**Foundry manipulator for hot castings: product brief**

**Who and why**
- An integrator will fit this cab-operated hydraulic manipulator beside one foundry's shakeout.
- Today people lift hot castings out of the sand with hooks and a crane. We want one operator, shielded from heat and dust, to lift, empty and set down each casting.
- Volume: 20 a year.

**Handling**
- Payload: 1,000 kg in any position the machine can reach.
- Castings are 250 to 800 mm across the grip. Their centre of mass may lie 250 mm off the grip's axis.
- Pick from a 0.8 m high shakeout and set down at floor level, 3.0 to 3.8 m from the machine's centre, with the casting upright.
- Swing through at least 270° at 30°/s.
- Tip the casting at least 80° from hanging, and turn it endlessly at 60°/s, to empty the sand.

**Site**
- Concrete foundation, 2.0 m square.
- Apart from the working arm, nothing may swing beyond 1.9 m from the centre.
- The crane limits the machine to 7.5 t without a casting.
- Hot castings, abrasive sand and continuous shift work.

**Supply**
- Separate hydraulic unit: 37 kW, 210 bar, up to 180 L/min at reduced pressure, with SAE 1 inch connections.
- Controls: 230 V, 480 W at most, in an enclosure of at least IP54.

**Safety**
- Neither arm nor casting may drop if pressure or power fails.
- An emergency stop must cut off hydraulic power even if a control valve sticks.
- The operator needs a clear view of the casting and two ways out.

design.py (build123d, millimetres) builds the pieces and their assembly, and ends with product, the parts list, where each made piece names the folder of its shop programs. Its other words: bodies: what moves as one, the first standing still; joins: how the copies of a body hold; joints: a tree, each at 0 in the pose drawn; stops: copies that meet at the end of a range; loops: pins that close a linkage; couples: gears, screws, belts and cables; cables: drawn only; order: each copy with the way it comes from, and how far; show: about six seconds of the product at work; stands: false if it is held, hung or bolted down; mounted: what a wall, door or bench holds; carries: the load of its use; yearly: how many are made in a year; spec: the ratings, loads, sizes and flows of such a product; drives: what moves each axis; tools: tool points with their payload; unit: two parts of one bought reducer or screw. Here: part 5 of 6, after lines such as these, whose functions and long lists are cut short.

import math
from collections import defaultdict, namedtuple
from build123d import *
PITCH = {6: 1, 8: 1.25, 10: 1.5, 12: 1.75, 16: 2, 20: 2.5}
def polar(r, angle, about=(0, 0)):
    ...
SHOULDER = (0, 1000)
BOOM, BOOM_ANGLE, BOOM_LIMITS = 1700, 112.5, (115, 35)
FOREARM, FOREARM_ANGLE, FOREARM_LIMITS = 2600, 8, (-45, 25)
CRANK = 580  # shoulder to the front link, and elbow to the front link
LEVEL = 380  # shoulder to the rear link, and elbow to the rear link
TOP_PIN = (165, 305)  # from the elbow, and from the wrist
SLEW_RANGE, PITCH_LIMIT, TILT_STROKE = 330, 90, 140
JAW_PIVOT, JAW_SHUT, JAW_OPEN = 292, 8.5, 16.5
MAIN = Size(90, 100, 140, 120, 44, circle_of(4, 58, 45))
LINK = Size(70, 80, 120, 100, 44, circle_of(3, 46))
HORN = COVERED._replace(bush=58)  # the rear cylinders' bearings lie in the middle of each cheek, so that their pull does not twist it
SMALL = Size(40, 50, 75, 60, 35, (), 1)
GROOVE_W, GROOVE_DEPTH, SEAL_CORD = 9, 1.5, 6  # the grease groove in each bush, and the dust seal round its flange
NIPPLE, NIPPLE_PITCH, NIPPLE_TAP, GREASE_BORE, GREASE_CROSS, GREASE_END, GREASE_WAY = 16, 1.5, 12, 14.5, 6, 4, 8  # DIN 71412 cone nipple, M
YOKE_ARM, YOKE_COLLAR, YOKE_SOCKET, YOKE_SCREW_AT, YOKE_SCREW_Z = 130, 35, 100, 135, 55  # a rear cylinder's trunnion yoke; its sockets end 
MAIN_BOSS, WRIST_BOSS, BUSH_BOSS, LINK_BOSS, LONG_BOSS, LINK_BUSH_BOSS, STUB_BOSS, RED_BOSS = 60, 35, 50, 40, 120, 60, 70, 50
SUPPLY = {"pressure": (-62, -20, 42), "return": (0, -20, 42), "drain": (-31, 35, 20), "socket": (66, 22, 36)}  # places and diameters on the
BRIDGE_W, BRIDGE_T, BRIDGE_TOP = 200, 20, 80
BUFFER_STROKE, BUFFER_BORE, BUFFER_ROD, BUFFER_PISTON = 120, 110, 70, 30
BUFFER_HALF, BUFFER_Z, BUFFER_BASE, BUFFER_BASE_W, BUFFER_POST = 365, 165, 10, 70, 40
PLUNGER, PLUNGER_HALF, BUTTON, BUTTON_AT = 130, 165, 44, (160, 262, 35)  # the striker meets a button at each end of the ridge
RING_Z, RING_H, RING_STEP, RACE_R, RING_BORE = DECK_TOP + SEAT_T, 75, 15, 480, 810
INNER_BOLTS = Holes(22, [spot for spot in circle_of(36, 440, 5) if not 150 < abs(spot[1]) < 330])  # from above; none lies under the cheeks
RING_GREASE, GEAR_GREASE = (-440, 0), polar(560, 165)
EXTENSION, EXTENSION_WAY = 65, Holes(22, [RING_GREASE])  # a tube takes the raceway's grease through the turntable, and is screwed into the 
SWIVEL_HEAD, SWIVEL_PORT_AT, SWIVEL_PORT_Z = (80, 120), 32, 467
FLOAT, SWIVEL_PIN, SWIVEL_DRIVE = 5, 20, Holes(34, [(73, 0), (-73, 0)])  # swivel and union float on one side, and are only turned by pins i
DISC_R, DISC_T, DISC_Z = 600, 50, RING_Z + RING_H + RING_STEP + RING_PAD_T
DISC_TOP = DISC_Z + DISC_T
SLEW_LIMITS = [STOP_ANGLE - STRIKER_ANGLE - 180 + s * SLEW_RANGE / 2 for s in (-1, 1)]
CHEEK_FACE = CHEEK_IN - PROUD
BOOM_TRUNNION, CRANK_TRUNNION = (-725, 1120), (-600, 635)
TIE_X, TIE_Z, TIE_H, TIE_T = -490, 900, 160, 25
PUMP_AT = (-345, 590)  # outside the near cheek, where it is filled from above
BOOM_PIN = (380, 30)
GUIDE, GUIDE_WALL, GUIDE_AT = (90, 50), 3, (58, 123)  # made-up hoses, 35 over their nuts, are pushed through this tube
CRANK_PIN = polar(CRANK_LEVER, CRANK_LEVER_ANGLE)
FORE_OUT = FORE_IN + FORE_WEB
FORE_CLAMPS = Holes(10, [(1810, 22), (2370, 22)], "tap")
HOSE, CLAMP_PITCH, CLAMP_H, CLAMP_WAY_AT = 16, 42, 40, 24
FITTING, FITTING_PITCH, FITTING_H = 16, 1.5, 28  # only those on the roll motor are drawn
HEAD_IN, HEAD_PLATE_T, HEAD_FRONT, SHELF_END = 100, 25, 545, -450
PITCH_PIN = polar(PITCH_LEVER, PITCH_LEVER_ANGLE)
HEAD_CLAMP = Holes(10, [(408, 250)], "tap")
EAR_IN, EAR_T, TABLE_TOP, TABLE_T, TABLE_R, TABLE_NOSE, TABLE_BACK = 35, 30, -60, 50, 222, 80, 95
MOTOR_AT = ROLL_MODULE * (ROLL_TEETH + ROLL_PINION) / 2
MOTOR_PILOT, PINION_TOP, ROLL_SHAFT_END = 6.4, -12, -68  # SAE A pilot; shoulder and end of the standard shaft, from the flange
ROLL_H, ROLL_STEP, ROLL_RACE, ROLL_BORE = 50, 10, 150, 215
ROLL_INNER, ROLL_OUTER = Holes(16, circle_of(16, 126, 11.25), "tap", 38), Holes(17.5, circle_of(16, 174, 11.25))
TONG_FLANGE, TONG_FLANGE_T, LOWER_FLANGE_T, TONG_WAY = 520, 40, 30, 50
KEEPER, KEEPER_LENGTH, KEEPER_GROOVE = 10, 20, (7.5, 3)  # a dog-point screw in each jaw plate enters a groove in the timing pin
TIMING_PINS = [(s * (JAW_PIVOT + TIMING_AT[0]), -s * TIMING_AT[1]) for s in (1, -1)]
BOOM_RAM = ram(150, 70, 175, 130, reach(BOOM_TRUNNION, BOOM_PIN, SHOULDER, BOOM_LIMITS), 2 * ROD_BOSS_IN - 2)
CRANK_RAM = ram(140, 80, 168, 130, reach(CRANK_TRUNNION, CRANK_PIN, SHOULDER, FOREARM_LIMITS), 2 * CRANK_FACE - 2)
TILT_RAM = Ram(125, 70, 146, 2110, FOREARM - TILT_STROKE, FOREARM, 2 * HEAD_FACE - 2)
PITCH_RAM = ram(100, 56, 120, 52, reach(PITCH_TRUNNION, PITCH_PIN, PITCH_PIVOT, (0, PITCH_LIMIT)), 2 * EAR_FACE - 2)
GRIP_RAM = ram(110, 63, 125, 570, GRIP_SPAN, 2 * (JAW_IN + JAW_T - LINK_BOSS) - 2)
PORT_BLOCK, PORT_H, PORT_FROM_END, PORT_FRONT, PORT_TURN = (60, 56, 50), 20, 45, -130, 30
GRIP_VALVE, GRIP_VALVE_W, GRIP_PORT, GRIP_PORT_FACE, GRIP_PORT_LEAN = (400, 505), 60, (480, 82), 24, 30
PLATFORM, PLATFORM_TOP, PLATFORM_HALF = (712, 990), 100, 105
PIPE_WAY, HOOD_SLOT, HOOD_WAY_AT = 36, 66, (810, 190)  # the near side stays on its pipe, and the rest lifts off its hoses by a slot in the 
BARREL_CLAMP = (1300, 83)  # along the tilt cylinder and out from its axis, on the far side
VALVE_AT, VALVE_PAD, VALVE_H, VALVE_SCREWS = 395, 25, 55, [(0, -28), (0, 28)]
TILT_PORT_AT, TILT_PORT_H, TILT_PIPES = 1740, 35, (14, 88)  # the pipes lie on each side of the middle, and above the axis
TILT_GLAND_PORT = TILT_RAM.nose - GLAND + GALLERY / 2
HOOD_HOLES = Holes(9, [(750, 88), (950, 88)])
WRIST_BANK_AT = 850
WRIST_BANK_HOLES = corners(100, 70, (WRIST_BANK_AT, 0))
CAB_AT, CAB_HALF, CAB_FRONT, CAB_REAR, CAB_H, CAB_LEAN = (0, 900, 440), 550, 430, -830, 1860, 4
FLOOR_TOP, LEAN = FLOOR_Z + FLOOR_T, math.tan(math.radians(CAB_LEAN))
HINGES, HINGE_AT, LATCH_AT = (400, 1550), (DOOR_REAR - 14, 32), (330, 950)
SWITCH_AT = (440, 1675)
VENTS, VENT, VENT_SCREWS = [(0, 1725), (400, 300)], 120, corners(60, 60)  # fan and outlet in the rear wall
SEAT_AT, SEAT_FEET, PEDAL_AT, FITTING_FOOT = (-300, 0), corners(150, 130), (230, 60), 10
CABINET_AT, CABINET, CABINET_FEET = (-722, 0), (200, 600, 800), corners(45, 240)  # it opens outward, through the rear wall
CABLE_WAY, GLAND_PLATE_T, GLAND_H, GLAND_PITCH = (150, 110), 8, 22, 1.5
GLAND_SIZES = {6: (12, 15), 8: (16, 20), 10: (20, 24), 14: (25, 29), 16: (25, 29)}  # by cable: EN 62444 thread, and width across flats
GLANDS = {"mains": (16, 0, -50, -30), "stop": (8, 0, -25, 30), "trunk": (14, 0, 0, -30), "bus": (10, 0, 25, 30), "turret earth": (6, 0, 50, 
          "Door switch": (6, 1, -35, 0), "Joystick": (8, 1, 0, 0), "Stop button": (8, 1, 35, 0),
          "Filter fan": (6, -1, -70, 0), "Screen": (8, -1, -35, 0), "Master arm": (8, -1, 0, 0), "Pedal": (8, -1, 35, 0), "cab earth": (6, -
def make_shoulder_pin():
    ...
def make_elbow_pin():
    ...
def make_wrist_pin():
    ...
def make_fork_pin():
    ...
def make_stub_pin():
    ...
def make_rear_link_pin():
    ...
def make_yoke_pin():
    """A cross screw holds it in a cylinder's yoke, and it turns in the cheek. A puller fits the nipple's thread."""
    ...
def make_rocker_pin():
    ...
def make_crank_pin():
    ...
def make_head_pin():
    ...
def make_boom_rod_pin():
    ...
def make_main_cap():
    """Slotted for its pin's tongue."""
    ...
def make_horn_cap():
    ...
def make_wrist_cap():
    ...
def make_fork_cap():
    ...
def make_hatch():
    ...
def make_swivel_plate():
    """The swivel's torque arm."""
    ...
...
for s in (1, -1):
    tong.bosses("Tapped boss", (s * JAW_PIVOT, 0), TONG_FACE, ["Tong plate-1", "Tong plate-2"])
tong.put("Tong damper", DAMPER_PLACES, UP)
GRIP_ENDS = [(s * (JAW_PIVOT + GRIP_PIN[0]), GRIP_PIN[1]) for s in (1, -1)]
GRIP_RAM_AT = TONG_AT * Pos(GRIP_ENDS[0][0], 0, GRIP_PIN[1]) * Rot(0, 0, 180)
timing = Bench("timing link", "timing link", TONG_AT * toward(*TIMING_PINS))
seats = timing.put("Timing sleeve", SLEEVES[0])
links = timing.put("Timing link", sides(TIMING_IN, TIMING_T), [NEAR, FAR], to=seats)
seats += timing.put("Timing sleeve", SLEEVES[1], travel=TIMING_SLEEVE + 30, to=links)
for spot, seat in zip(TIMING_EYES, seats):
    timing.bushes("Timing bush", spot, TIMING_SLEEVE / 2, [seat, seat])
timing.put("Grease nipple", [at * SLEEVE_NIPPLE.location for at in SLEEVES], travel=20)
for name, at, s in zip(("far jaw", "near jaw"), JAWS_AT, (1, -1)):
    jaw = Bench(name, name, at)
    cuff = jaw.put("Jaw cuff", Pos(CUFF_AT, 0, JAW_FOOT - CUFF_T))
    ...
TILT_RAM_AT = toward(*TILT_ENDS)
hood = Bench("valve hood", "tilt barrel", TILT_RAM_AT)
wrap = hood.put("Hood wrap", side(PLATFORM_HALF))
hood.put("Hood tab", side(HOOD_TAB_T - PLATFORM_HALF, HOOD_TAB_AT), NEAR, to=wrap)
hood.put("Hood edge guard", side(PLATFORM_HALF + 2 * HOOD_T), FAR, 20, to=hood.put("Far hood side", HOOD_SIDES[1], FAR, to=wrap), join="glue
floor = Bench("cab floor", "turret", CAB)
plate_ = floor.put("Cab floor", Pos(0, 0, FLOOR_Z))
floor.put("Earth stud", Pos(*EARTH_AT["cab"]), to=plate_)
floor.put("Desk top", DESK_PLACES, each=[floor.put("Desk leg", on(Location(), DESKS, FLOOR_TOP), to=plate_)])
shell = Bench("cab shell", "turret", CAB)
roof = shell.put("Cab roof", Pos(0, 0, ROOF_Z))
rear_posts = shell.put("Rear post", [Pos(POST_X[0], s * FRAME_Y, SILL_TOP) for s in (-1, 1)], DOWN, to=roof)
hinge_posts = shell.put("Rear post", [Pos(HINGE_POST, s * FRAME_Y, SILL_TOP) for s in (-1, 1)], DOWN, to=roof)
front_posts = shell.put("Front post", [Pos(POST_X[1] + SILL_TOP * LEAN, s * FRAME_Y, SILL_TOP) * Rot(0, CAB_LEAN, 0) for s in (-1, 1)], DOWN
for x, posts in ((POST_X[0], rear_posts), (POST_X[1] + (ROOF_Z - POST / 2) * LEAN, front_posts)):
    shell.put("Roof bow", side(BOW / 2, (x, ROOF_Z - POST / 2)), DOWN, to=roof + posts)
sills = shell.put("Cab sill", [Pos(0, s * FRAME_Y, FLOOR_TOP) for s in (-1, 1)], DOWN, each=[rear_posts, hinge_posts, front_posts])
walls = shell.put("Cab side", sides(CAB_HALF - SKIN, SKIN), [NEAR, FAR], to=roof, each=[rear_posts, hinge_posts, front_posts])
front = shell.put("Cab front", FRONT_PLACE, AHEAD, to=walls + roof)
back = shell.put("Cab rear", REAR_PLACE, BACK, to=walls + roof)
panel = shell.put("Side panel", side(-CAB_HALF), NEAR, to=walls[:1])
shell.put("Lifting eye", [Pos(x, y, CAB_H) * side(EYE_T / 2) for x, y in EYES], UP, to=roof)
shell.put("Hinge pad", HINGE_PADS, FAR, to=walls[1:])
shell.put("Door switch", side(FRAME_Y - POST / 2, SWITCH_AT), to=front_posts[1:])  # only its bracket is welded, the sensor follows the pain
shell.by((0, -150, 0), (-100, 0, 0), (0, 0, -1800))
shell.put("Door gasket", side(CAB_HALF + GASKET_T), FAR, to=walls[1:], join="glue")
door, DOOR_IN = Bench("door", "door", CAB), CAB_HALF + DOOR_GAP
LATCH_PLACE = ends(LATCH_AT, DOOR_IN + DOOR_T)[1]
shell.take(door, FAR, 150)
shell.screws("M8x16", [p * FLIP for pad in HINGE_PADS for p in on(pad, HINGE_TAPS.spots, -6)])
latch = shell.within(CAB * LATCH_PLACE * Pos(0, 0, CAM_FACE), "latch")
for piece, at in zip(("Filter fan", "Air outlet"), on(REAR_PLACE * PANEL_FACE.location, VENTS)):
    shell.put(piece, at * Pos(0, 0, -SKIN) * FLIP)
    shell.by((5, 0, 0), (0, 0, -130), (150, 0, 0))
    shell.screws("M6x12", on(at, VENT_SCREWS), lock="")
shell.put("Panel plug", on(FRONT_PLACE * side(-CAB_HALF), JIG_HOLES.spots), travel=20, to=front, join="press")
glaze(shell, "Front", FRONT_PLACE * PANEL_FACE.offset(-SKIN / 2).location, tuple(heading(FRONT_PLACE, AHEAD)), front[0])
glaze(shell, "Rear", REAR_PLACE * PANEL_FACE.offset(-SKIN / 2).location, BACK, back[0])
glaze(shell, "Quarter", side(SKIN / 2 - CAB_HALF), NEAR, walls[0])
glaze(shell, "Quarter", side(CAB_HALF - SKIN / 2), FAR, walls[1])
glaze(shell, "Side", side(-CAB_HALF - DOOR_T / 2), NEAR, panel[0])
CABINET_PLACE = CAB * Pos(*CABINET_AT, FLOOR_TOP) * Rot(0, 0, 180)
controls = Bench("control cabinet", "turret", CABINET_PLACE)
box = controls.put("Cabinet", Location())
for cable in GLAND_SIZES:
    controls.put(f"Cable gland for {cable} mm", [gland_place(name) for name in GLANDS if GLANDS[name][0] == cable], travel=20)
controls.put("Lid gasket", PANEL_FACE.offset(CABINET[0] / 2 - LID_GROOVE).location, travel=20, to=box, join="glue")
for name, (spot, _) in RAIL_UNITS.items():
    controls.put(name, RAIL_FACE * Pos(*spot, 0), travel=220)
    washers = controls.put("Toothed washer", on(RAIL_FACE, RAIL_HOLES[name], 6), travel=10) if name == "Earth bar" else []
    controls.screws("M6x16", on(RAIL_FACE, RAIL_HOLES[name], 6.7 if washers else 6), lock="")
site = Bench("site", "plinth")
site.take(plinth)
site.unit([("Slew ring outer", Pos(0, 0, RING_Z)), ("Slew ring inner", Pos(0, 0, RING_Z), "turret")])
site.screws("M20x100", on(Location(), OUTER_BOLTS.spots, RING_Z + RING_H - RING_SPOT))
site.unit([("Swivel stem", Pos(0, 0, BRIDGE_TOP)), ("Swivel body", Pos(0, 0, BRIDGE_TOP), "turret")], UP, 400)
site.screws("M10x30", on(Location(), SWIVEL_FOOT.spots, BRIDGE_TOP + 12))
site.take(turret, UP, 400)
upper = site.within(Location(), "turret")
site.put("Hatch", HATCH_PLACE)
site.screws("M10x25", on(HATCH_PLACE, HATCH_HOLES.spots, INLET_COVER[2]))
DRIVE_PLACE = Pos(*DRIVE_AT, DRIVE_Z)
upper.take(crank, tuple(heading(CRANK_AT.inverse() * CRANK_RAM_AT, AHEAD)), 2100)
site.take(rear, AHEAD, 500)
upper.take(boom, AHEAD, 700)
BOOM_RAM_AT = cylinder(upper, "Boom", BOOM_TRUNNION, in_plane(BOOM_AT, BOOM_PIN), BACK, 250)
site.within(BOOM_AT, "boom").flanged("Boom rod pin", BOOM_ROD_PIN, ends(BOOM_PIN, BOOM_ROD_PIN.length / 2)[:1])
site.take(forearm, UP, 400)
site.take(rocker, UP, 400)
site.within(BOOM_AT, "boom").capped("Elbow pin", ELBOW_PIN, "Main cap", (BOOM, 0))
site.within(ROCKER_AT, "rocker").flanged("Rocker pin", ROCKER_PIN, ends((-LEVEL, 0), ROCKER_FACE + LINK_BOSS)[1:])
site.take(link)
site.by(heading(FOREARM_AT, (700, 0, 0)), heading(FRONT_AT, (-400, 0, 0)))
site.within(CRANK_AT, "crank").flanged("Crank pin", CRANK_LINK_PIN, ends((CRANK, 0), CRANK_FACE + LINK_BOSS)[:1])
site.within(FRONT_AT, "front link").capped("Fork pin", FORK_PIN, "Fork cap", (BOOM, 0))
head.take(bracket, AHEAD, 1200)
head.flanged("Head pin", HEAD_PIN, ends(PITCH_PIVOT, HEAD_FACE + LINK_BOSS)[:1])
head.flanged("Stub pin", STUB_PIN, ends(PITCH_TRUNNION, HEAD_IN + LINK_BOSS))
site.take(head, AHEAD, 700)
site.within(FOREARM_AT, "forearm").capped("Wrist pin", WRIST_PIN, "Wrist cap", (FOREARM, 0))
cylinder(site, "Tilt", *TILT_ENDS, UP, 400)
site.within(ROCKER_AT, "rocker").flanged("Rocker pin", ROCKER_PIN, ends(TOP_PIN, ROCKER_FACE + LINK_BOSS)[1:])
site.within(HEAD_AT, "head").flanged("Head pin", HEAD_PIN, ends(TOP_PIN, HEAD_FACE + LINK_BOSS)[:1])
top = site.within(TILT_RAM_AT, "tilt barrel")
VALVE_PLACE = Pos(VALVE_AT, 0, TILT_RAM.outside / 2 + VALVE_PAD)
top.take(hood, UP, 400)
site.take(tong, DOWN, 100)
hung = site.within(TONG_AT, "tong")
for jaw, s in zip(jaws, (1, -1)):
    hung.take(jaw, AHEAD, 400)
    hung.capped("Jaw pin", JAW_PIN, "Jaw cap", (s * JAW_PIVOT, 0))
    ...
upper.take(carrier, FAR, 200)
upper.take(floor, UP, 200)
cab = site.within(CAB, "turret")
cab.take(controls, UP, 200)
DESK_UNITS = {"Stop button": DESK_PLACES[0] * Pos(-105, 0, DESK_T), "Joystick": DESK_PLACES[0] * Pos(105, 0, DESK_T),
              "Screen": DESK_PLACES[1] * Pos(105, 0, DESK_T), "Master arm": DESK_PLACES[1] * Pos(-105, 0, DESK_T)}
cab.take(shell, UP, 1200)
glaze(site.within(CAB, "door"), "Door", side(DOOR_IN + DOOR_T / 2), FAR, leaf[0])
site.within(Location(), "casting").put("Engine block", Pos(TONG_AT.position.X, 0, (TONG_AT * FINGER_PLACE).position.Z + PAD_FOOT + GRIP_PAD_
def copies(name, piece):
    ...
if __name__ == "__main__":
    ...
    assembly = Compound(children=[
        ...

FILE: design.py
        *copies("Door rail", make_door_rail()),  # Door rail
        *copies("Door rib", make_door_rib()),  # Door rib
        *copies("Hinge leaf", make_hinge_leaf()),  # Hinge leaf
        *copies("Hinge post", make_hinge_post()),  # Hinge post
        *copies("Latch plate", make_latch_plate()),  # Latch plate
        *copies("Latch handle", make_latch_handle()),  # Latch handle
        *copies("Screw M6x16, thread lock", socket_screw(6, 16)),  # Screw M6x16, thread lock
        *copies("Screw M8x16, thread lock", socket_screw(8, 16)),  # Screw M8x16, thread lock
        *copies("Latch cam", make_latch_cam()),  # Latch cam
        *copies("Screw M6x12, thread lock", socket_screw(6, 12)),  # Screw M6x12, thread lock
        *copies("Filter fan", make_filter_fan()),  # Filter fan
        *copies("Screw M6x12", socket_screw(6, 12)),  # Screw M6x12
        *copies("Air outlet", make_air_outlet()),  # Air outlet
        *copies("Front seal", make_front_seal()),  # Front seal
        *copies("Front pane", make_front_pane()),  # Front pane
        *copies("Rear seal", make_rear_seal()),  # Rear seal
        *copies("Rear pane", make_rear_pane()),  # Rear pane
        *copies("Quarter seal", make_quarter_seal()),  # Quarter seal
        *copies("Quarter pane", make_quarter_pane()),  # Quarter pane
        *copies("Side seal", make_side_seal()),  # Side seal
        *copies("Side pane", make_side_pane()),  # Side pane
        *copies("Cabinet", make_cabinet()),  # Cabinet
        *copies("Cable gland for 6 mm", cable_gland(6)),  # Cable gland for 6 mm
        *copies("Cable gland for 8 mm", cable_gland(8)),  # Cable gland for 8 mm
        *copies("Cable gland for 10 mm", cable_gland(10)),  # Cable gland for 10 mm
        *copies("Cable gland for 14 mm", cable_gland(14)),  # Cable gland for 14 mm
        *copies("Cable gland for 16 mm", cable_gland(16)),  # Cable gland for 16 mm
        *copies("Lid gasket", make_lid_gasket()),  # Lid gasket
        *copies("PLC", make_plc()),  # PLC
        *copies("Screw M6x16", socket_screw(6, 16)),  # Screw M6x16
        *copies("Power supply", make_power_supply()),  # Power supply
        *copies("Safety relay", make_safety_relay()),  # Safety relay
        *copies("Mains breaker", make_mains_breaker()),  # Mains breaker
        *copies("Earth bar", make_earth_bar()),  # Earth bar
        *copies("Toothed washer", make_toothed_washer()),  # Toothed washer
        *copies("Slew ring outer", make_slew_ring_outer()),  # Slew ring outer
        *copies("Slew ring inner", make_slew_ring_inner()),  # Slew ring inner
        *copies("Screw M20x100, thread lock", socket_screw(20, 100)),  # Screw M20x100, thread lock
        *copies("Swivel stem", make_swivel_stem()),  # Swivel stem
        *copies("Swivel body", make_swivel_body()),  # Swivel body
        *copies("Hatch", make_hatch()),  # Hatch
        *copies("Hole plug", make_hole_plug()),  # Hole plug
        *copies("Panel plug", make_panel_plug()),  # Panel plug
        *copies("Swivel plate", make_swivel_plate()),  # Swivel plate
        *copies("Swivel bush", make_swivel_bush()),  # Swivel bush
        *copies("Slew drive", make_slew_drive()),  # Slew drive
        *copies("Slew pinion", make_slew_pinion()),  # Slew pinion
        *copies("Slew rotor", make_slew_rotor()),  # Slew rotor
        *copies("Screw M12x50, thread lock", socket_screw(12, 50)),  # Screw M12x50, thread lock
        *copies("Grease pump", make_grease_pump()),  # Grease pump
        *copies("Turret valves", make_turret_valves()),  # Turret valves
        *copies("Shut-off valve", make_shut_off_valve()),  # Shut-off valve
        *copies("Yoke pin", make_yoke_pin()),  # Yoke pin
        *copies("Screw M12x110, thread lock", socket_screw(12, 110)),  # Screw M12x110, thread lock
        *copies("Horn cap", make_horn_cap()),  # Horn cap
        *copies("Rear link pin", make_rear_link_pin()),  # Rear link pin
        *copies("Shoulder pin", make_shoulder_pin()),  # Shoulder pin
        *copies("Main cap", make_main_cap()),  # Main cap
        *copies("Boom barrel", make_boom_barrel()),  # Boom barrel
        *copies("Boom rod", make_boom_rod()),  # Boom rod
        *copies("Boom rod pin", make_boom_rod_pin()),  # Boom rod pin
        *copies("Elbow pin", make_elbow_pin()),  # Elbow pin
        *copies("Rocker pin", make_rocker_pin()),  # Rocker pin
        *copies("Crank pin", make_crank_pin()),  # Crank pin
        *copies("Fork pin", make_fork_pin()),  # Fork pin
        *copies("Fork cap", make_fork_cap()),  # Fork cap
        *copies("Head pin", make_head_pin()),  # Head pin
        *copies("Stub pin", make_stub_pin()),  # Stub pin
        *copies("Wrist pin", make_wrist_pin()),  # Wrist pin
        *copies("Wrist cap", make_wrist_cap()),  # Wrist cap
        *copies("Tilt barrel", make_tilt_barrel()),  # Tilt barrel
        *copies("Tilt rod", make_tilt_rod()),  # Tilt rod
        *copies("Holding valve", make_holding_valve()),  # Holding valve
        *copies("Screw M8x70, thread lock", socket_screw(8, 70)),  # Screw M8x70, thread lock
        *copies("Wrist valves", make_wrist_valves()),  # Wrist valves
        *copies("Near hood side", make_near_hood_side()),  # Near hood side
        *copies("Damper ring", make_damper_ring()),  # Damper ring
        *copies("Damper sleeve", make_damper_sleeve()),  # Damper sleeve
        *copies("Screw M20x150, thread lock", socket_screw(20, 150)),  # Screw M20x150, thread lock
        *copies("Screw M16x45, thread lock", socket_screw(16, 45)),  # Screw M16x45, thread lock
        *copies("Cab mount", make_cab_mount()),  # Cab mount
        *copies("Mount ring", make_mount_ring()),  # Mount ring
        *copies("Mount sleeve", make_mount_sleeve()),  # Mount sleeve
        *copies("Screw M10x20, thread lock", socket_screw(10, 20)),  # Screw M10x20, thread lock
        *copies("Seat", make_seat()),  # Seat
        *copies("Pedal", make_pedal()),  # Pedal
        *copies("Stop button", make_stop_button()),  # Stop button
        *copies("Joystick", make_joystick()),  # Joystick
        *copies("Screen", make_screen()),  # Screen
        *copies("Master arm", make_master_arm()),  # Master arm
        *copies("Door seal", make_door_seal()),  # Door seal
        *copies("Door pane", make_door_pane()),  # Door pane
        *copies("Cabinet seal", make_cabinet_seal()),  # Cabinet seal
        *copies("Floor seal", make_floor_seal()),  # Floor seal
        *copies("Cabinet lid", make_cabinet_lid()),  # Cabinet lid
        *copies("Engine block", make_engine_block()),  # Engine block
    ])

# ================================================================ pieces
ORANGE, RED, BLACK, CREAM, GREY = "#f0962d paint", "#d3322f paint", "#1d1e20 paint", "#d6ccb4 paint", "#55585e paint"
# The pins' bar is bought quenched and tempered; their journals are induction hardened to 52 HRC and ground.
S355, S235, PIN_STEEL = "structural steel S355", "mild steel S235", "alloy steel 42CrMo4"
MADE = [
    (S355, BLACK, "Deck, Hatch, Long rib, Cross rib, Short rib, Bridge, Foot, Foot gusset, Ring seat, Stop pad, Slew stop, Beam flange, Cab beam, "
                  "Step hanger, Step, Mount pad, Main cap, Wrist cap, Fork cap, Jaw cap, Link cover, Finger cuff, Finger web, Finger back, Finger face, Pad bar, Pinion washer"),
    (S235, BLACK, "Plinth wall, Inlet wall, Gear guard, Guard nose, Nose cover, Cab floor, Desk leg, Desk top"),
    (S355, ORANGE, "Turntable, Ring pad, Carrier plate, Drive pad, Striker, Striker rib, Sole, Cheek, Cheek brace, Turret tie, Swivel plate, "
                   "Main boss, Horn boss, Horn cap, Wrist boss, Main bush boss, Link boss, Crank sleeve, Hose guide, "
                   "Tapped boss, Long boss, Trunnion boss, Stub boss, Link bush boss, Hub sleeve, Rocker sleeve, Bracket sleeve, Jaw sleeve, Crank tie, Crank plate, "
                   "Boom front, Boom web, Lower diaphragm, Upper diaphragm, Boom rib, Boom back, Boom doubler, Elbow lug, "
                   "Forearm bottom, Near forearm web, Far forearm web, Rear diaphragm, Front diaphragm, "
                   "Forearm doubler, Forearm top, Forearm rest, Rocker tie, Rocker plate, Head plate, Head brow, Shelf end, Head tie, Rotator table, Bracket ear, Table rib, "
                   "Upper flange, Ring spacer, Lower flange, Tong plate, Jaw cuff, Jaw plate, Jaw back, Timing link, Timing sleeve"),
    (S235, ORANGE, "Skirt, Skirt nose"),
    (S355, RED, "Front link face, Front link side, Front link back, Front yoke, Fork arm, Red boss, Front link sleeve, Link doubler, "
                "Rear link face, Rear link side, Rear yoke, Rear arm, Covered boss, Rear link sleeve"),
    (S235, RED, "Hood wrap, Hood tab, Near hood side, Far hood side"),
    (S235, CREAM, "Cab roof, Rear post, Front post, Roof bow, Cab sill, Cab side, Cab front, Cab rear, Side panel, Lifting eye, "
                  "Door, Door stile, Door rail, Door rib, Hinge pad"),
    (PIN_STEEL, "blackened steel", "Shoulder pin, Elbow pin, Wrist pin, Fork pin, Jaw pin, Stub pin, Rear link pin, Rocker pin, Crank pin, Yoke pin, Timing pin"),
    (PIN_STEEL, ORANGE, ", ".join(PAINTED_PINS)),
    ("phosphor bronze", "bronze", "Main bush, Link bush, Horn bush, Timing bush"),
    ("case-hardening steel 16MnCr5", "steel", "Roll pinion"),
    ("wear steel 450 HB", BLACK, "Grip pad"),
]
PIECES = {name: {"folder": name.lower().replace(" ", "_"), "material": material, "finish": finish} for material, finish, names in MADE for name in names.split(", ")}

PIECES |= {name: {"bought": "ISO4762 " + name.removesuffix(LOCKED).split()[1]} for name in PLACES if name.startswith("Screw M")}
for size, finish in (("M12x50", RED), ("M20x70", "blackened steel"), ("M20x150", "blackened steel")):
    PIECES[f"Screw {size}{LOCKED}"]["finish"] = finish
PIECES |= {"Cap screw" + LOCKED: {"bought": "ISO10642 M10x30", "finish": "blackened steel"}, "Painted screw" + LOCKED: {"bought": "ISO10642 M10x30", "finish": ORANGE},
           "Dowel": {"bought": "ISO2338 12x24"}}


def thread(d, start, end, male=False, pitch=None):
    return {"male": male, "d": d, "pitch": pitch or PITCH[d], "from": list(start), "to": list(end)}


def tapped(d, spots, start, end):
    return [thread(d, (x, y, start), (x, y, end)) for x, y in spots]


def buy(what, *parts):
    """One bought unit. parts: (piece, finish, material, kilograms) and the piece's threads."""
    for name, finish, material, kg, *threads in parts:
        PIECES[name] = {"bought": what, "finish": finish, "material": material, "grams": round(kg * 1000, 1), **({"threads": threads} if threads else {})}


def buy_cylinder(name, ram, barrel, rod, rod_finish="chrome", threads=()):
    buy(f"hydraulic cylinder, bore {ram.bore}, rod {ram.rod}, stroke {ram.open - ram.shut}, 210 bar, with end cushions, holding valves and absolute linear encoder",
        (f"{name} barrel", RED, "steel", barrel, *threads), (f"{name} rod", rod_finish, "steel", rod))


YOKE_THREADS = tapped(12, [(0, -YOKE_SCREW_AT), (0, YOKE_SCREW_AT)], -HORN.pin / 2, -YOKE_ARM / 2)
buy_cylinder("Boom", BOOM_RAM, 104, 46, threads=YOKE_THREADS)
buy_cylinder("Crank", CRANK_RAM, 119, 54, threads=YOKE_THREADS)
buy_cylinder("Tilt", TILT_RAM, 160, 50, rod_finish="#45484e paint",
             threads=tapped(10, WRIST_BANK_HOLES, PLATFORM_TOP, PLATFORM_TOP - 22) + [thread(10, (*BARREL_CLAMP, 0), (BARREL_CLAMP[0], BARREL_CLAMP[1] - 17, 0))]
             + tapped(8, [(VALVE_AT + x, y) for x, y in VALVE_SCREWS], VALVE_PLACE.position.Z, VALVE_PLACE.position.Z - 20)
             + [thread(8, (x, s * PLATFORM_HALF, z), (x, s * (PLATFORM_HALF - 20), z)) for x, z in HOOD_HOLES.spots for s in (-1, 1)])
buy_cylinder("Pitch", PITCH_RAM, 30, 21)
buy_cylinder("Grip", GRIP_RAM, 29, 18)
buy("crossed roller slewing ring bearing, raceway 960, external gear module 10, 112 teeth, sealed", ("Slew ring outer", "blackened steel", "steel", 135),
    ("Slew ring inner", "steel", "steel", 118, *tapped(20, INNER_BOLTS.spots, RING_H + RING_STEP, RING_STEP)))
buy("crossed roller slewing ring bearing, raceway 300, external gear module 4, 102 teeth, sealed",
    ("Roll ring outer", "steel", "steel", 20, *tapped(16, ROLL_OUTER.spots, 0, ROLL_H)), ("Roll ring inner", "steel", "steel", 13))
buy("slew drive: hydraulic piston motor 28 cm3, 85 Nm, planetary gearbox 35:1, spring-applied brake 150 Nm, absolute encoder, pinion module 10, 14 teeth",
    ("Slew drive", RED, "cast iron", 78), ("Slew pinion", "steel", "steel", 36), ("Slew rotor", "steel", "steel", 7))
buy("hydraulic orbital motor 200 cm3, 600 Nm at 210 bar, with spring-applied brake 600 Nm, holding valve and absolute encoder",
    ("Roll motor", "#26282c paint", "cast iron", 14,
     *[thread(FITTING, (*spot, MOTOR_PORT_Z), (*spot, MOTOR_PORT_Z - MOTOR_PORT_HOLES.depth), pitch=FITTING_PITCH) for spot in MOTOR_PORT_HOLES.spots]),
    ("Roll motor shaft", "steel", "steel", 3.5, thread(10, (0, 0, ROLL_SHAFT_END), (0, 0, ROLL_SHAFT_END + 25))))
buy("hydraulic swivel joint, 3 passages, with slip ring of 7 ways", ("Swivel stem", "steel", "steel", 18), ("Swivel body", GREY, "steel", 22))
buy("hydraulic rotary union, 2 passages, FKM seals, with slip ring", ("Union body", "zinc steel", "steel", 8), ("Union spindle", "steel", "steel", 5))
buy("rubber drive bush 20 x 34 x 10", ("Swivel bush", "black rubber", "rubber NBR", 0.01))
buy("rubber drive bush 12 x 24 x 25", ("Union bush", "black rubber", "rubber NBR", 0.012))
buy("safety shut-off and dump valve, normally closed, two monitored channels, 200 L/min, 210 bar, 24 V 2.4 A", ("Shut-off valve", GREY, "steel", 22))
buy("double counterbalance valve block, 60 L/min", ("Holding valve", "zinc steel", "steel", 4))
buy("proportional valve bank, 3 sections, 180 L/min, 24 V", ("Turret valves", GREY, "cast iron", 22))
buy("proportional valve bank, 4 sections, 60 L/min, 24 V, with a proportional pressure-reducing valve, 30 to 210 bar, on the grip section",
    ("Wrist valves", GREY, "cast iron", 34))
buy("bulkhead multi-coupling: pressure and return SAE 1 inch, case drain, socket for 230 V and two stop channels", ("Supply coupling", "zinc steel", "steel", 4))
buy("automatic grease pump 24 V 30 W", ("Grease pump", GREY, "aluminium", 3))
NIPPLE_THREAD = thread(NIPPLE, (0, 0, 0), (0, 0, -8), True, NIPPLE_PITCH)
buy("grease nipple DIN 71412 M16x1.5", ("Grease nipple", "zinc steel", "steel", 0.025, NIPPLE_THREAD))
buy(f"grease nipple extension M16x1.5 x {EXTENSION}, with sealant on its thread",
    ("Nipple extension", "zinc steel", "steel", 0.14, NIPPLE_THREAD, thread(NIPPLE, (0, 0, EXTENSION), (0, 0, EXTENSION - NIPPLE_TAP), pitch=NIPPLE_PITCH)))
buy(f"double-acting hydraulic buffer, 15 kJ, 150 kN, bore {BUFFER_BORE}, stroke {BUFFER_STROKE} each way, with gas spring return",
    ("Stop buffer", BLACK, "steel", 30), ("Buffer plunger", BLACK, "steel", 29))
buy("two-part polyurethane mount 90 A, 100 x 48.5 and 100 x 21.5, with flanged steel sleeve", ("Tong damper", "black rubber", "TPU 90A", 0.39),
    ("Damper ring", "black rubber", "TPU 90A", 0.16), ("Damper sleeve", "blackened steel", "steel", 1.8))
buy("two-part rubber cab mount, 60 x 15 and 60 x 13, with flanged steel sleeve", ("Cab mount", "black rubber", "rubber NR", 0.047),
    ("Mount ring", "black rubber", "rubber NR", 0.036), ("Mount sleeve", "zinc steel", "steel", 0.15))
for name, size, kg in (("Main", MAIN, 0.014), ("Link", LINK, 0.011), ("Timing", SMALL, 0.007)):
    buy(f"O-ring {size.flange - 1} x {SEAL_CORD} NBR 70", (f"{name} seal", "black rubber", "rubber NBR", kg))
buy("set screw with dog point, ISO 4028 M10 x 20",
    ("Keeper screw" + LOCKED, "blackened steel", "steel", 0.009, thread(KEEPER, (0, 0, 0), (0, 0, 5 - KEEPER_LENGTH), True)))
buy("twin hose clamp for 16 mm hoses, 84 apart", ("Hose clamp", ORANGE, "aluminium", 0.3))  # its two halves are drawn as one, without their rubber inserts
for name, kg, seal in (("Front", 20, 1.3), ("Rear", 12, 1), ("Side", 10, 1), ("Door", 7, 0.9), ("Quarter", 7, 0.8)):
    buy(f"laminated safety glass 8 mm, {name.lower()} pane", (f"{name} pane", "clear", "glass", kg))
    buy(f"H-section glazing rubber with locking strip{' and emergency exit pull ring' * (name == 'Rear')}, for the {name.lower()} pane",
        (f"{name} seal", "black rubber", "rubber EPDM", seal))
buy("door hinge with 90 degree stop, one half to weld on and one to screw on", ("Hinge post", CREAM, "steel", 0.5), ("Hinge leaf", CREAM, "steel", 0.35))
buy("quarter-turn door latch with cam, outside handle and inside lever", ("Latch plate", BLACK, "zinc", 0.5, *tapped(6, LATCH_SCREWS, 0, 15)),
    ("Latch handle", BLACK, "steel", 0.4, thread(6, (0, 0, CAM_FACE - CAM_SQUARE), (0, 0, CAM_FACE + 8))), ("Latch cam", "zinc steel", "steel", 0.4))
buy("self-adhesive hollow door seal 12 x 5.5 of EPDM foam, 0.3 N/cm at a quarter's squeeze", ("Door gasket", "black rubber", "foam", 0.06))
buy("inductive door interlock switch 24 V, two channels, on a weld-on bracket", ("Door switch", GREY, "steel", 0.25))
buy("filter fan 24 V 15 W, 100 m3/h", ("Filter fan", "light grey plastic", "ABS", 0.6, *tapped(6, VENT_SCREWS, 0, 16)))
buy("outlet grille with filter mat", ("Air outlet", "light grey plastic", "ABS", 0.2, *tapped(6, VENT_SCREWS, 0, 16)))
for (cable, (d, _)), kg in zip(GLAND_SIZES.items(), (0.015, 0.025, 0.04, 0.06, 0.06)):
    buy(f"cable gland M{d}x{GLAND_PITCH}, IP68, with O-ring and strain relief, for a cable of {cable}",
        (f"Cable gland for {cable} mm", "nickel", "brass", kg, thread(d, (0, 0, 0), (0, 0, -GLAND_PLATE_T), True, GLAND_PITCH)))
buy("self-adhesive EPDM foam strip 5 x 3", ("Lid gasket", "black rubber", "foam", 0.006))
buy("push-on edge seal of EPDM foam, for sheet of 3", ("Cabinet seal", "black rubber", "foam", 0.15))
buy("bead of silicone sealant", ("Floor seal", "black rubber", "silicone", 0.1))
buy("rubber cable grommet for a 50 hole", ("Flange grommet", "black rubber", "rubber NBR", 0.01))
buy("rubber blanking plug for a 36 hole", ("Hole plug", ORANGE, "rubber NBR", 0.02))
buy("rubber blanking plug for an 8 hole", ("Panel plug", "black rubber", "rubber NBR", 0.001))
buy("hose fitting DN8 with swivel nut and stud M16x1.5, ISO 6149",
    ("Hose fitting", "zinc steel", "steel", 0.07, thread(FITTING, (0, 0, 0), (0, 0, -10), True, FITTING_PITCH)))
buy("rubber edge protection angle 14 x 5 x 2", ("Edge guard", "black rubber", "rubber NBR", 0.01))
buy("rubber edge protection strip 6 x 4", ("Hood edge guard", "black rubber", "rubber NBR", 0.01))
buy("weld-on earth stud M8 with its screw, toothed washer and lug", ("Earth stud", "zinc steel", "steel", 0.05))
buy("operator's suspension seat", ("Seat", "#33455f plastic", "steel", 32))
buy("enabling pedal switch 24 V", ("Pedal", GREY, "aluminium", 1.5))
DESK_THREADS = tapped(6, [(0, -62), (0, 62)], 0, 14)
buy("master arm, 3 axes with encoders and force feedback, grip trigger, 24 V", ("Master arm", GREY, "aluminium", 4, *DESK_THREADS))
buy("wrist joystick, 3 axes, 24 V", ("Joystick", "black plastic", "ABS", 0.8, *DESK_THREADS))
buy("emergency stop and start button box, two channels, 24 V", ("Stop button", "#c0281e plastic", "PC", 0.4, *DESK_THREADS))
buy("touch screen 7 inch, 24 V 10 W", ("Screen", "black plastic", "ABS", 1.5, *DESK_THREADS))
GLAND_THREADS = [thread(GLAND_SIZES[cable][0], point(gland_place(name)), point(gland_place(name), (0, 0, -GLAND_PLATE_T if face else -FITTING_FOOT)), pitch=GLAND_PITCH)
                 for name, (cable, face, *_) in GLANDS.items()]
buy("steel control enclosure 600 x 800 x 200, IP54, with mounting plate and gland plates",
    ("Cabinet", "light grey paint", "steel", 38, *GLAND_THREADS, *[thread(6, (RAIL_X, y, z), (-CABINET[0] / 2, y, z)) for y, z in sum(RAIL_HOLES.values(), [])],
     *[thread(6, (CABINET[0] / 2, y, z), (CABINET[0] / 2 - 14, y, z)) for y, z in CABINET_LID_HOLES]), ("Cabinet lid", "light grey paint", "steel", 8))
buy("PLC with encoder inputs and 16 valve outputs of 1.5 A, 24 V", ("PLC", "dark grey plastic", "PC", 2.5))
buy("power supply 230 V to 24 V 20 A, fused", ("Power supply", "aluminium", "aluminium", 1.6))
buy("safety relay 24 V, two channels with feedback loop, 6 safety contacts, 16 A", ("Safety relay", "yellow plastic", "PC", 0.5))
buy("residual current circuit breaker with overcurrent trip, two-pole, 230 V 6 A 30 mA", ("Mains breaker", "light grey plastic", "PC", 0.3))
buy("toothed lock washer DIN 6798 A M6", ("Toothed washer", "zinc steel", "steel", 0.0003))
buy("earth terminal bar, 5 ways", ("Earth bar", "brass", "brass", 0.15))
buy("engine block casting", ("Engine block", "#4a4942 paint", "cast iron", 300))
PIECES["Engine block"]["prop"] = True

# ================================================================ joints
def hinge(name, on_, moves, place, way=FAR, **more):
    return {"name": name, "type": "hinge", "on": on_, "moves": moves, "at": point(place), "axis": heading(place, way), **more}


def stroke(name, place, joint=None, **more):
    barrel, rod_ = f"{name.lower()} barrel", f"{name.lower()} rod"
    return {"name": joint or f"{name.lower()} stroke", "type": "slide", "on": barrel, "moves": rod_, "at": point(place), "axis": heading(place, AHEAD), **more}


def loop(a, b, place):
    return {"between": [a, b], "at": point(place), "axis": heading(place, FAR)}


JOINTS = [
    hinge("slew", "plinth", "turret", Pos(0, 0, RING_Z + 45), UP, range=SLEW_LIMITS),
    hinge("slew pinion", "turret", "slew pinion", DRIVE_PLACE, UP),
    hinge("slew rotor", "turret", "slew rotor", DRIVE_PLACE * Pos(0, 0, 280), UP),
    {"name": "buffer plunger", "type": "slide", "on": "plinth", "moves": "buffer plunger", "at": point(STOP_PLACE, (0, BUFFER_Z, BUFFER_BASE + PLUNGER / 2)),
     "axis": heading(STOP_PLACE, AHEAD), "range": [-BUFFER_STROKE, BUFFER_STROKE], "holds_by": "load"},
    hinge("boom", "turret", "boom", BOOM_AT, range=[BOOM_ANGLE - a for a in BOOM_LIMITS], after={"forearm": -22}),
    hinge("forearm", "turret", "crank", CRANK_AT, NEAR, range=[a - FOREARM_ANGLE for a in FOREARM_LIMITS], after={"boom": 30, "tong pitch": 90}),
    hinge("elbow", "boom", "forearm", FOREARM_AT),
    hinge("front link", "crank", "front link", FRONT_AT),
    hinge("rocker", "boom", "rocker", ROCKER_AT),
    hinge("rear link", "turret", "rear link", REAR_AT),
    hinge("wrist", "forearm", "head", HEAD_AT),
    hinge("tong pitch", "head", "bracket", BRACKET_AT, NEAR, range=[0, PITCH_LIMIT]),
    hinge("roll", "bracket", "tong", ROLL_AT * Pos(0, 0, 30), UP),
    hinge("roll pinion", "bracket", "roll pinion", MOTOR_PLACE, UP),
    hinge("grip", "tong", "far jaw", JAWS_AT[0], NEAR, range=[-JAW_SHUT, JAW_OPEN]),
    hinge("near jaw", "tong", "near jaw", JAWS_AT[1], NEAR),
    hinge("timing link", "far jaw", "timing link", TONG_AT * frame(TIMING_PINS[0])),
    hinge("boom trunnion", "turret", "boom barrel", BOOM_RAM_AT),
    stroke("Boom", BOOM_RAM_AT),
    hinge("crank trunnion", "turret", "crank barrel", CRANK_RAM_AT),
    stroke("Crank", CRANK_RAM_AT),
    hinge("tilt eye", "rocker", "tilt barrel", TILT_RAM_AT),
    stroke("Tilt", TILT_RAM_AT * Pos(TILT_RAM.nose, 0, 0), "head tilt", range=[-TILT_STROKE, 0]),
    hinge("pitch trunnion", "head", "pitch barrel", PITCH_RAM_AT),
    stroke("Pitch", PITCH_RAM_AT),
    hinge("grip eye", "far jaw", "grip barrel", GRIP_RAM_AT),
    stroke("Grip", GRIP_RAM_AT * Pos(GRIP_RAM.nose, 0, 0), holds_by=["Grip barrel-1", "Grip rod-1"]),  # its pilot check valve keeps the grip without pressure
    hinge("door", "turret", "door", CAB * Pos(HINGE_AT[0], CAB_HALF + HINGE_AT[1], HINGES[0]), UP, range=[0, 90], after={"latch": 90},
          holds_by=["Latch cam-1", "Front post-2"]),
    hinge("latch", "door", "latch", CAB * LATCH_PLACE, DOWN, range=[0, 90]),
    {"name": "casting", "type": "slide", "on": "tong", "moves": "casting", "at": point(PLACES["Engine block"][0]), "axis": list(AHEAD), "range": [0, 800], "loose": True},
]

LOOPS = [
    loop("front link", "forearm", FOREARM_AT * Pos(CRANK, 0, 0)),
    loop("rear link", "rocker", ROCKER_AT * Pos(-LEVEL, 0, 0)),
    loop("tilt rod", "head", HEAD_AT * frame(TOP_PIN)),
    loop("boom rod", "boom", BOOM_AT * frame(BOOM_PIN)),
    loop("crank rod", "crank", CRANK_AT * frame(CRANK_PIN)),
    loop("pitch rod", "bracket", BRACKET_AT * frame(PITCH_PIN)),
    loop("timing link", "near jaw", TONG_AT * frame(TIMING_PINS[1])),
    loop("grip rod", "near jaw", TONG_AT * frame(GRIP_ENDS[1])),
]

# ================================================================ hoses and cables
FEED, RAM_HOSE, MAIN_HOSE, MAINS, LEAD, BUS, PIPE, GREASE = 36, 28, 20, 16, 8, 10, 14, 6  # outside diameters; the three large hoses have bores of 25, 19 and 12
EARTH = "#8fae2b plastic"


def on_link(body, place, *points):
    """Points of a run in a link's axes. After x, y and z may follow how far its outer lines lie from its middle from there on: along y, and in the arm's plane."""
    return [(body, Vector(point(place, p[:3])), p[3:]) for p in points]


def tangents(points):
    """At each point, between the way in and the way out; the shorter of the two counts more."""
    legs = [b - a for a, b in zip(points, points[1:])]
    return [sum((leg / leg.length ** 2 for leg in legs[max(k - 1, 0):k + 1]), Vector()).normalized() for k in range(len(points))]


def run(sizes, *stretches, finish="black rubber"):
    """One line, or several side by side, through the same points."""
    bodies, points, changes = zip(*sum(stretches, []))
    apart, asides = (0, 0.8 * sizes[0]), []
    for way, change in zip(tangents(points), changes):
        apart, normal = change or apart, way.cross(Vector(FAR))
        asides.append(Vector(FAR) * apart[0] + (normal.normalized() if normal.length > 0.1 else Vector(AHEAD)) * apart[1])
    lines = [[at + aside * share for at, aside in zip(points, asides)] for share in {1: (0,), 2: (-1, 1), 3: (-1, 0, 1)}[len(sizes)]]
    return [{"d": size, "finish": finish, "through": [[body, [round(v, 1) for v in at], [round(v, 3) for v in way]] for body, at,
                                                      way in zip(bodies, line, tangents(line))]}
            for size, line in zip(sizes, lines)]


on_turret = lambda *points: on_link("turret", Location(), *points)
on_barrel = lambda *points: on_link("tilt barrel", TILT_RAM_AT, *points)
on_head = lambda *points: on_link("head", HEAD_AT, *points)
on_rotator = lambda *points: on_link("bracket", TABLE_AT * Pos(0, 0, TABLE_T), *points)
in_cab = lambda *points: on_link("turret", CAB, *points)


def clamped(body, place, spot, y, along=(-20, 20)):
    return on_link(body, place, *[(spot[0] + x, y + math.copysign(CLAMP_WAY_AT, y), spot[1], 0, CLAMP_PITCH) for x in along])


def over_head(s):
    """Through the clamp on a head plate, and in through its window."""
    return (clamped("head", HEAD_AT, HEAD_CLAMP.spots[0], s * (HEAD_IN + HEAD_PLATE_T))
            + on_head((520, s * 165, 185, 0, 28), (495, s * 190, 80, 0, 13), (415, s * 180, -5), (385, s * 125, -55), (410, s * 72, -70)))


def from_port(body, place, mouth, way):
    """Out of a cylinder's valve block, along its barrel."""
    return on_link(body, place * mouth, (way * PORT_BLOCK[0] / 2, 0, 0), (way * 70, 0, 0))


def from_coupling(port, aside, *points):
    """From the back of one of the coupling's ports, into the plinth."""
    x, y = SUPPLY[port][0] + aside[0], SUPPLY[port][1] + aside[1]
    return on_link("plinth", INLET_PLACE, (x, y, -35), (x, y, -90)) + on_link("plinth", Location(), *points)


def glanded(name, way=1):
    """Straight through a cable's gland: out of the cabinet (1), or into it (-1)."""
    return on_link("turret", CABINET_PLACE * gland_place(name), *[(0, 0, z) for z in (-26, -12, GLAND_H + 2, GLAND_H + 14)[::way]])


def to_desk(unit, *start):
    x, (_, s, aside, _) = (CAB.inverse() * DESK_UNITS[unit]).position.X, GLANDS[unit]
    z = 62 + x / 22
    return run([LEAD], in_cab(*start), glanded(unit),
               in_cab((-675 + 0.7 * aside, s * (420 - aside / 2), z + 5), (-580, s * (455 - aside / 4), z), (x - 130, s * (470 + x / 25), z), (x - 10, s * 478, 120),
                      (x + 38, s * 486, 200), (x + 38, s * 490, 480), (x + 38, s * 520, 590), (x + 38, s * 505, 655), (x + 38, s * 460, 662)))


def from_pump(outlet, *points):
    """A grease line from the back of the pump, and in under the near cheek's horn; its further points are y and z."""
    x, y = -485 - 15 * outlet, -275 - 15 * outlet
    return on_turret((PUMP_AT[0] - 48, y, 560), (-435, y, 550), (x + 12, y + 12, 500), (x, -215, 468), *[(x, *spot) for spot in points])


def to_collar(body, place, ram, angle):
    """An encoder's lead, on to a rear cylinder's yoke."""
    return on_link(body, place, *[(0, *polar(ram.outside / 2 + YOKE_COLLAR + out, angle)) for out in (25, 0)])


BANK_FACE, WRIST_FACE, PAIR = TIE_X - 120, WRIST_BANK_AT + 82, [HOSE, HOSE]
# Oil: 210 bar and up to 180 L/min from a separate 37 kW unit with a power-limited pump, by the supply coupling, the swivel and the shut-off valve to the turret valves,
# Mains: 230 V by the same coupling and the swivel's slip ring to the 6 A breaker, and from there to the power supply (2.3 A).
#   Its earth core ends on the earth bar, which has wires to the power supply, the cab and the turret; the plinth has its own from the coupling.
# 24 V 20 A: from the power supply to the PLC (2 A), the fan (0.6 A) and the safety relay.
# 24 V 16 A switched: from the safety relay to the shut-off valve's two coils (2.4 A), by a cable of their own that brings back the poppets' switches,
#   and to the PLC's valve outputs: 14 coils of 1.5 A, seven at a time, the grip's pressure-reducing valve (0.8 A) and the grease pump (1.3 A).
# Stop: the button or the door switch opens the relay. The shut-off valve blocks the supply and dumps both banks to tank, so that a stuck spool drives nothing,
#   the holding valves shut and the slew and roll brakes fall in. Two more contacts, by the slip ring and the coupling, drop the pump's contactors.
#   The pedal enables the master arm and the joystick.
# Turret valves: slew motor with its brake, boom cylinder, crank cylinder. The cab's trunk cable brings their coil leads and the bus of the encoders;
#   leads go on to the slew, boom and crank encoders and to the grease pump.
# Wrist valves: tilt, pitch, roll with its brake, and grip, whose pressure is set on the screen to suit the casting. The arm's trunk cable brings their coil leads
#   and the bus; the head's two cables take 24 V and the bus on to the union's slip ring, and leads go to the tilt, pitch, roll and grip encoders.
CABLES = [
    # pressure, return, drain, mains and the stop channels through the plinth and up from the swivel
    *run([FEED], from_coupling("pressure", (0, 0), (-500, 188, 83), (-330, 135, 125), (-160, 36, 156), (-62, 24, 158))),
    *run([FEED], from_coupling("return", (0, 0), (-500, 130, 85), (-340, 75, 135), (-170, -14, 156), (-62, -24, 158))),
    *run([PIPE], from_coupling("drain", (0, 0), (-500, 158, 138), (-340, 115, 175), (-160, 12, 192), (-62, 0, 190))),
    *run([MAINS], from_coupling("socket", (-6, -6), (-500, 68, 114), (-340, 12, 108), (-170, -28, 120), (-62, -30, 125))),
    *run([LEAD], from_coupling("socket", (-6, 10), (-500, 66, 134), (-340, -5, 150), (-180, -42, 186), (-62, -30, 190))),
    *run([FEED], on_turret((-40, -SWIVEL_PORT_AT, SWIVEL_PORT_Z), (-100, -38, SWIVEL_PORT_Z), (-225, -95, 482), (-335, -138, 565), (-370, -126, 700), (-370, -120, 805))),
    *run([FEED], on_turret((-40, SWIVEL_PORT_AT, SWIVEL_PORT_Z), (-120, 26, SWIVEL_PORT_Z), (-270, -35, 468), (-395, -112, 530), (-435, -124, 670), (-435, -120, 805))),
    *run([MAINS], on_turret((-10, 60, 470), (-25, 100, 468), (-90, 135, 458), (-230, 140, 445), (-420, 145, 445), (-520, 250, 445), (-655, 400, 395), (-755, 700, 340),
                            (-768, 835, 358)), glanded("mains", -1), in_cab((-725, -72, 122), (-680, -113, 172), (-675, -120, 198))),
    *run([LEAD], on_turret((15, 60, 470), (5, 110, 470), (-85, 155, 462), (-230, 156, 456), (-410, 150, 462), (-500, 250, 460), (-630, 405, 412), (-730, 720, 362),
                           (-744, 895, 370)), glanded("stop", -1), in_cab((-715, 60, 150), (-672, 105, 280), (-668, 112, 363))),
    *run([BUS], in_cab((-715, 120, 363), (-715, 112, 270), (-697, 62, 130)), glanded("bus"),
         on_turret((-693, 895, 365), (-660, 740, 335), (-570, 450, 395), (-565, 352, 420), (-556, 310, 470), (-553, 195, 502), (-530, 170, 507), (-485, 168, 535),
                   (-470, 168, 720), (-430, 165, 835), (-402, 138, 868), (-395, 95, 873))),
    *run([PIPE], on_turret((-56, -630, 790), (-150, -620, 770), (-270, -545, 620), (-400, -440, 480), (-465, -330, 445), (-472, -200, 440), (-390, -143, 440),
                           (-200, -150, 442), (-70, -145, 460), (-18, -105, 469), (-10, -60, 470))),
    # slew drive and rear cylinders
    *run([MAIN_HOSE] * 2, on_turret((BANK_FACE, -60, TIE_Z, 0, 24), (-650, -65, TIE_Z), (-705, -115, 897, 6, 20), (-712, -200, 886, 0, 16), (-680, -290, 870, 0, 14),
                                    (-540, -380, 845), (-300, -490, 835), (-110, -560, 840), (-45, -562, 840))),
    *run([RAM_HOSE], from_port("boom barrel", BOOM_RAM_AT, BOOM_PORTS[0], 1), on_link("boom barrel", Location(), (-1075, -125, 885)),
         on_turret((-935, -185, 885), (-795, -75, 945), (-700, -10, 935), (BANK_FACE, 0, 928))),
    *run([RAM_HOSE], from_port("boom barrel", BOOM_RAM_AT, BOOM_PORTS[1], -1), on_link("boom barrel", Location(), (-1010, -165, 955)),
         on_turret((-1040, -245, 850), (-945, -230, 745), (-770, -65, 815), (-690, -13, 860), (BANK_FACE, 0, 872))),
    *run([RAM_HOSE], from_port("crank barrel", CRANK_RAM_AT, CRANK_PORTS[0], 1), on_link("crank barrel", Location(), (-1200, -165, 695)),
         on_turret((-1040, -160, 750), (-920, 20, 835), (-790, 55, 912), (-690, 60, 928), (BANK_FACE, 60, 928))),
    *run([RAM_HOSE], from_port("crank barrel", CRANK_RAM_AT, CRANK_PORTS[1], -1), on_link("crank barrel", Location(), (-885, -70, 705)),
         on_turret((-925, 30, 770), (-845, 95, 835), (-700, 73, 870), (BANK_FACE, 60, 872))),
    # pressure, trunk cable and return, in a loop between the cheeks, inside the boom and round the far side of the elbow
    *run([MAIN_HOSE, BUS, MAIN_HOSE], on_turret((-530, 55, 832, 30, 0), (-512, 72, 780, 24, 0), (-450, 112, 720, 17, 0),
                                                *[(x, 124, z) for x, z in (polar(85, a, (-335, 640)) for a in range(180, 361, 45))], (-245, 120, 830, 12, 12)),
         on_link("boom", BOOM_AT, (40, 116, 195, 0, 17), (150, 116, 138), (250, 116, 118), (380, 116, 122), (480, 119, 88),
                 *[(along, GUIDE_AT[1], GUIDE_AT[0]) for along in (580, 640, 1200, 1280)], (1370, 119, 84), (1460, 116, 160)),
         on_link("rocker", ROCKER_AT, *[(x, 116, z, 0, 17) for x, z in (polar(200, a) for a in (215, 170, 125, 85))]),
         on_barrel((70, 135, -55), (250, 135, 15), (500, 165, 70), (670, 235, 165), (775, 215, 190), (HOOD_WAY_AT[0], 130, HOOD_WAY_AT[1]),
                   (HOOD_WAY_AT[0], 92, HOOD_WAY_AT[1]))),
    # tilt cylinder: a steel pipe and a hose to its holding valve, and steel pipes from there to its cap end and to its gland
    *run([PIPE], on_barrel((HOOD_WAY_AT[0], -128, HOOD_WAY_AT[1]), (793, -176, 190), (725, -200, 188), (620, -125, 178), (520, -28, 144), (VALVE_AT + 55, -18, 138)),
         finish="#45484e paint"),
    *run([PIPE], on_barrel((WRIST_BANK_AT - 82, 22, 126), (690, 22, 126), (560, 22, 136), (VALVE_AT + 55, 22, 138))),
    *[line for y, port in ((-TILT_PIPES[0], TILT_PORT_AT - 50), (TILT_PIPES[0], TILT_GLAND_PORT - 20))
      for line in run([PIPE], on_barrel((VALVE_AT + 55, y, 110), (480, y, 110), *[(x, y, TILT_PIPES[1]) for x in (620, 650, 1000, port)]), finish=RED)],
    # pitch cylinder
    *run(PAIR, on_barrel((WRIST_FACE, -70, 150), (1000, -80, 150), (1085, -140, 105), (1105, -185, -20)),
         on_link("forearm", FOREARM_AT, (1265, -190, 20), (1280, -190, -140), (1405, -190, -232), (1565, -190, -190), (1660, -180, -50, 0, 25)),
         *[clamped("forearm", FOREARM_AT, spot, -FORE_OUT, (-70, -20, 20)) for spot in FORE_CLAMPS.spots],
         on_head((-125, -172, -45, 0, 32), (-25, -172, -210, 0, 15), (80, -168, -385), (220, -168, -445), (350, -172, -370), (405, -200, -265), (385, -160, -165),
                 (315, -75, -105), (160, -15, -125), (45, 0, -230)),
         on_link("pitch barrel", PITCH_RAM_AT, (0, 0, 140), (0, 0, PITCH_RAM.outside / 2 + 8))),
    # roll motor
    *run(PAIR, on_barrel((WRIST_FACE, 50, 205), (1005, 70, 205), (1100, 165, 85), (1180, 170, -50), (1310, 170, -110), (1450, 165, -95), (1540, 155, -10),
                         (1620, 105, 125), (1740, 0, 160), (1880, -95, 110), (1965, -165, -15)),
         on_link("forearm", FOREARM_AT, (2260, -220, 35), (2370, -220, -125), (2530, -215, -190)), on_head((90, -205, -160, 0, 13), (215, -175, 0),
                 (290, -152, 170, 0, 25)), over_head(-1),
         on_rotator((-20, -45, 260), (100, -20, 215), (MOTOR_AT + MOTOR_PORTS[0], 0, 110), (MOTOR_AT + MOTOR_PORTS[0], 0, MOTOR_PORTS[1] + FITTING_H))),
    # grip cylinder, along the far side of the tilt cylinder, in a loop beside the head and by the union
    *run(PAIR, on_barrel((WRIST_FACE, 75, 150), (1005, 85, 142), (1095, 105, 70, 0, 22)), clamped("tilt barrel", TILT_RAM_AT, (BARREL_CLAMP[0], 0), BARREL_CLAMP[1],
            (-70, -20, 20, 70)),
         on_barrel((1600, 107, 0, 0, 20), (2000, 125, -10, 0, 13), (2280, 215, -40)),
         on_head((-10, 260, 100), (130, 245, 85), (215, 195, 195), (295, 160, 250, 0, 32)), over_head(1),
         on_rotator((-80, 20, 265, 0, 20), (-5, 0, 185, 0, UNION_PORT_AT), (0, 0, UNION_PORT_H))),
    *run([PIPE, LEAD, PIPE], on_link("tong", UPPER_AT, (0, 0, TONG_FLANGE_T + FLOAT, 0, 13), (0, 0, 35), (3, 0, 9), (13, 0, -42), (5, 0, -80)),
         on_link("grip barrel", GRIP_RAM_AT, (440, 0, 103), *[(x, 0, z) for x, z in (polar(15, 180 - GRIP_PORT_LEAN, GRIP_PORT), GRIP_PORT)])),
    # the head's two cables
    *run([BUS, BUS], on_barrel((WRIST_FACE, -30, 190, 0, 6), (1010, -25, 185), (1150, 10, 155), (1400, 20, 135), (1650, 25, 120), (1870, 50, 117),
                                (2050, 95, 85), (2300, 150, 50)),
         on_head((70, 165, 375), (235, 160, 470), (470, 130, 525), (640, 90, 500), (695, 60, 400), (640, 70, 270), (516, 86, 166), (455, 88, 50), (470, 88, -45)),
         on_rotator((-130, 75, 200), (-90, 55, 100), (-30, 40, 50))),
    *run([LEAD], on_barrel((WRIST_FACE, 20, 130), (1010, 25, 125), (1120, 35, 90), (1300, 35, 78), (1600, 35, 78), (TILT_PORT_AT - 50, 35, 88))),
    *run([LEAD], on_rotator((30, 40, 50), (80, 48, 55), (160, 58, 85), (215, 62, 140), (MOTOR_AT, 49, 160))),
    *run([LEAD], on_rotator((-48, 14, 30), (-110, 10, 45), (-175, 0, 140), (-260, 0, 165)), on_head((330, 50, -230), (130, 55, -170), (50, 55, -260)),
         on_link("pitch barrel", PITCH_RAM_AT, (0, 55, 140), (0, 55, PITCH_RAM.outside / 2 + 8))),
    *run([LEAD], on_turret((-520, -90, 945), (-525, -130, 945), (-620, -190, 935), (-620, -290, 900), (-300, -500, 870), (-90, -615, 910), (-35, -630, 912))),
    *run([LEAD], on_turret((-530, 70, 968), (-545, 90, 1000), (-595, 120, 990), (-645, 125, 985)), to_collar("boom barrel", BOOM_RAM_AT, BOOM_RAM, -50)),
    *run([LEAD], on_turret((-548, 90, 855), (-555, 118, 845), (-585, 135, 795)), to_collar("crank barrel", CRANK_RAM_AT, CRANK_RAM, 50)),
    *run([LEAD], on_turret((-520, -90, 850), (-530, -135, 848), (-588, -185, 832), (-592, -258, 810), (-525, -300, 745), (-455, -305, 635), (PUMP_AT[0] - 48, -305, 615))),
    # grease lines to the three pins that face the cab, and to the slewing ring's raceway and teeth; the rest are greased by hand.
    *[line for outlet, end, *between in ((3, CRANK_TRUNNION), (2, BOOM_TRUNNION, (-620, 325, 850)), (1, SHOULDER, (-450, 315, 560), (-200, 325, 720)))
      for line in run([GREASE], from_pump(outlet, (-90, 436), (0, 436), (150, 482), (270, 488)),
                      on_turret(*between, (end[0], 325, end[1] - 60), (end[0], 300, end[1]), (end[0], CHEEK_FACE + MAIN_BOSS + 8, end[1])))],
    *run([GREASE], from_pump(0, (-120, 472)), on_turret((-458, -42, 495), (-442, -5, 482), (*RING_GREASE, DISC_Z + EXTENSION + 10))),
    *run([GREASE], from_pump(4, (-90, 436), (0, 436), (100, 478), (140, 466)), on_turret((*GEAR_GREASE, DISC_TOP + 10))),
    # the cab
    *run([PIPE], in_cab((-695, 70, 575), (-735, 45, 400), (-728, -15, 170)), glanded("trunk"),
         on_turret((-717, 835, 355), (-685, 700, 320), (-635, 440, 340), (-632, 310, 400), (-600, 250, 478), (-570, 190, 505), (-510, 163, 545), (-495, 165, 720),
                   (-520, 150, 850), (-530, 90, 900))),
    *run([LEAD], in_cab((-675, -130, 282), (-675, -130, 358))),
    *run([LEAD], in_cab((-695, -46, 455), (-695, 96, 455))),
    *run([LEAD], in_cab((-695, -130, 482), (-695, -130, 575))),
    *run([LEAD], in_cab((-695, 150, 477), (-695, 150, 575))),
    *to_desk("Stop button", (-695, 160, 363), (-688, 170, 180)),
    *to_desk("Joystick", (-720, 215, 575), (-720, 235, 400), (-720, 220, 150)),
    *to_desk("Master arm", (-705, -225, 575), (-710, -255, 450), (-720, -225, 150)),
    *to_desk("Screen", (-735, -215, 575), (-750, -245, 450), (-755, -220, 150)),
    *run([LEAD], in_cab((-675, -225, 575), (-675, -260, 450), (-685, -225, 150)), glanded("Pedal"),
         in_cab((-655, -385, 60), (-570, -390, 41), (-400, -270, 39), (-100, -240, 35), (40, 0, 35), (90, 55, 36), (130, 60, 37))),
    *run([GREASE], in_cab((-722, 190, 363), (-750, 205, 160)), glanded("Door switch"),
         in_cab((-753, 425, 115), (-750, 478, 220), (-750, 484, 400), (-748, 486, 700), (-745, 486, 1500), (-735, 486, 1700), (-660, 486, 1785), (-450, 486, 1790),
                (150, 486, 1800), (300, 486, 1800), (375, 482, 1770), (385, 480, SWITCH_AT[1] + 15))),
    *run([GREASE], in_cab((-745, -195, 358), (-785, -205, 160)), glanded("Filter fan"),
         in_cab((-791, -425, 115), (-793, -478, 220), (-794, -485, 450), (-795, -486, 750), (-800, -486, 1400), (-800, -475, 1620), (-800, -370, 1720),
                (-800, -75, VENTS[0][1]))),
    # earth wires
    *run([GREASE], in_cab((-647, -8, 218), (-655, -40, 170), (-665, -95, 160), (-660, -108, 198)), finish=EARTH),
    *run([GREASE], in_cab((-647, -8, 262), (-650, -25, 310), (-660, -70, 330), (-665, -80, 358)), finish=EARTH),
    *run([GREASE], in_cab((-647, 8, 218), (-650, -20, 110), (-650, -200, 80)), glanded("cab earth"),
         in_cab((-632, -360, 60), (EARTH_AT["cab"][0] - 6, EARTH_AT["cab"][1], FLOOR_TOP + 16)), finish=EARTH),
    *run([GREASE], in_cab((-647, 36, 218), (-668, 10, 120)), glanded("turret earth"),
         on_turret((-668, 835, 385), (-635, 690, 392), (-550, 520, 415), (-532, 390, 415), (-530, 340, 422), (-505, 318, 444),
                   (EARTH_AT["turret"][0] - 6, EARTH_AT["turret"][1], DISC_TOP + 16)), finish=EARTH),
    *run([GREASE], from_coupling("socket", (9, 0), (-500, 52, 118), (-380, -40, 125), (EARTH_AT["plinth"][0] - 6, EARTH_AT["plinth"][1], BRIDGE_TOP + 16)), finish=EARTH),
]


def pose(seconds, slew=0, boom=0, forearm=0, tilt=0, pitch=0, roll=0, grip=0):
    return {"move": {"slew": slew, "boom": boom, "forearm": forearm, "head tilt": tilt, "tong pitch": pitch, "roll": roll, "grip": grip}, "seconds": seconds}


SET_DOWN = {"boom": 40, "forearm": -19.5}
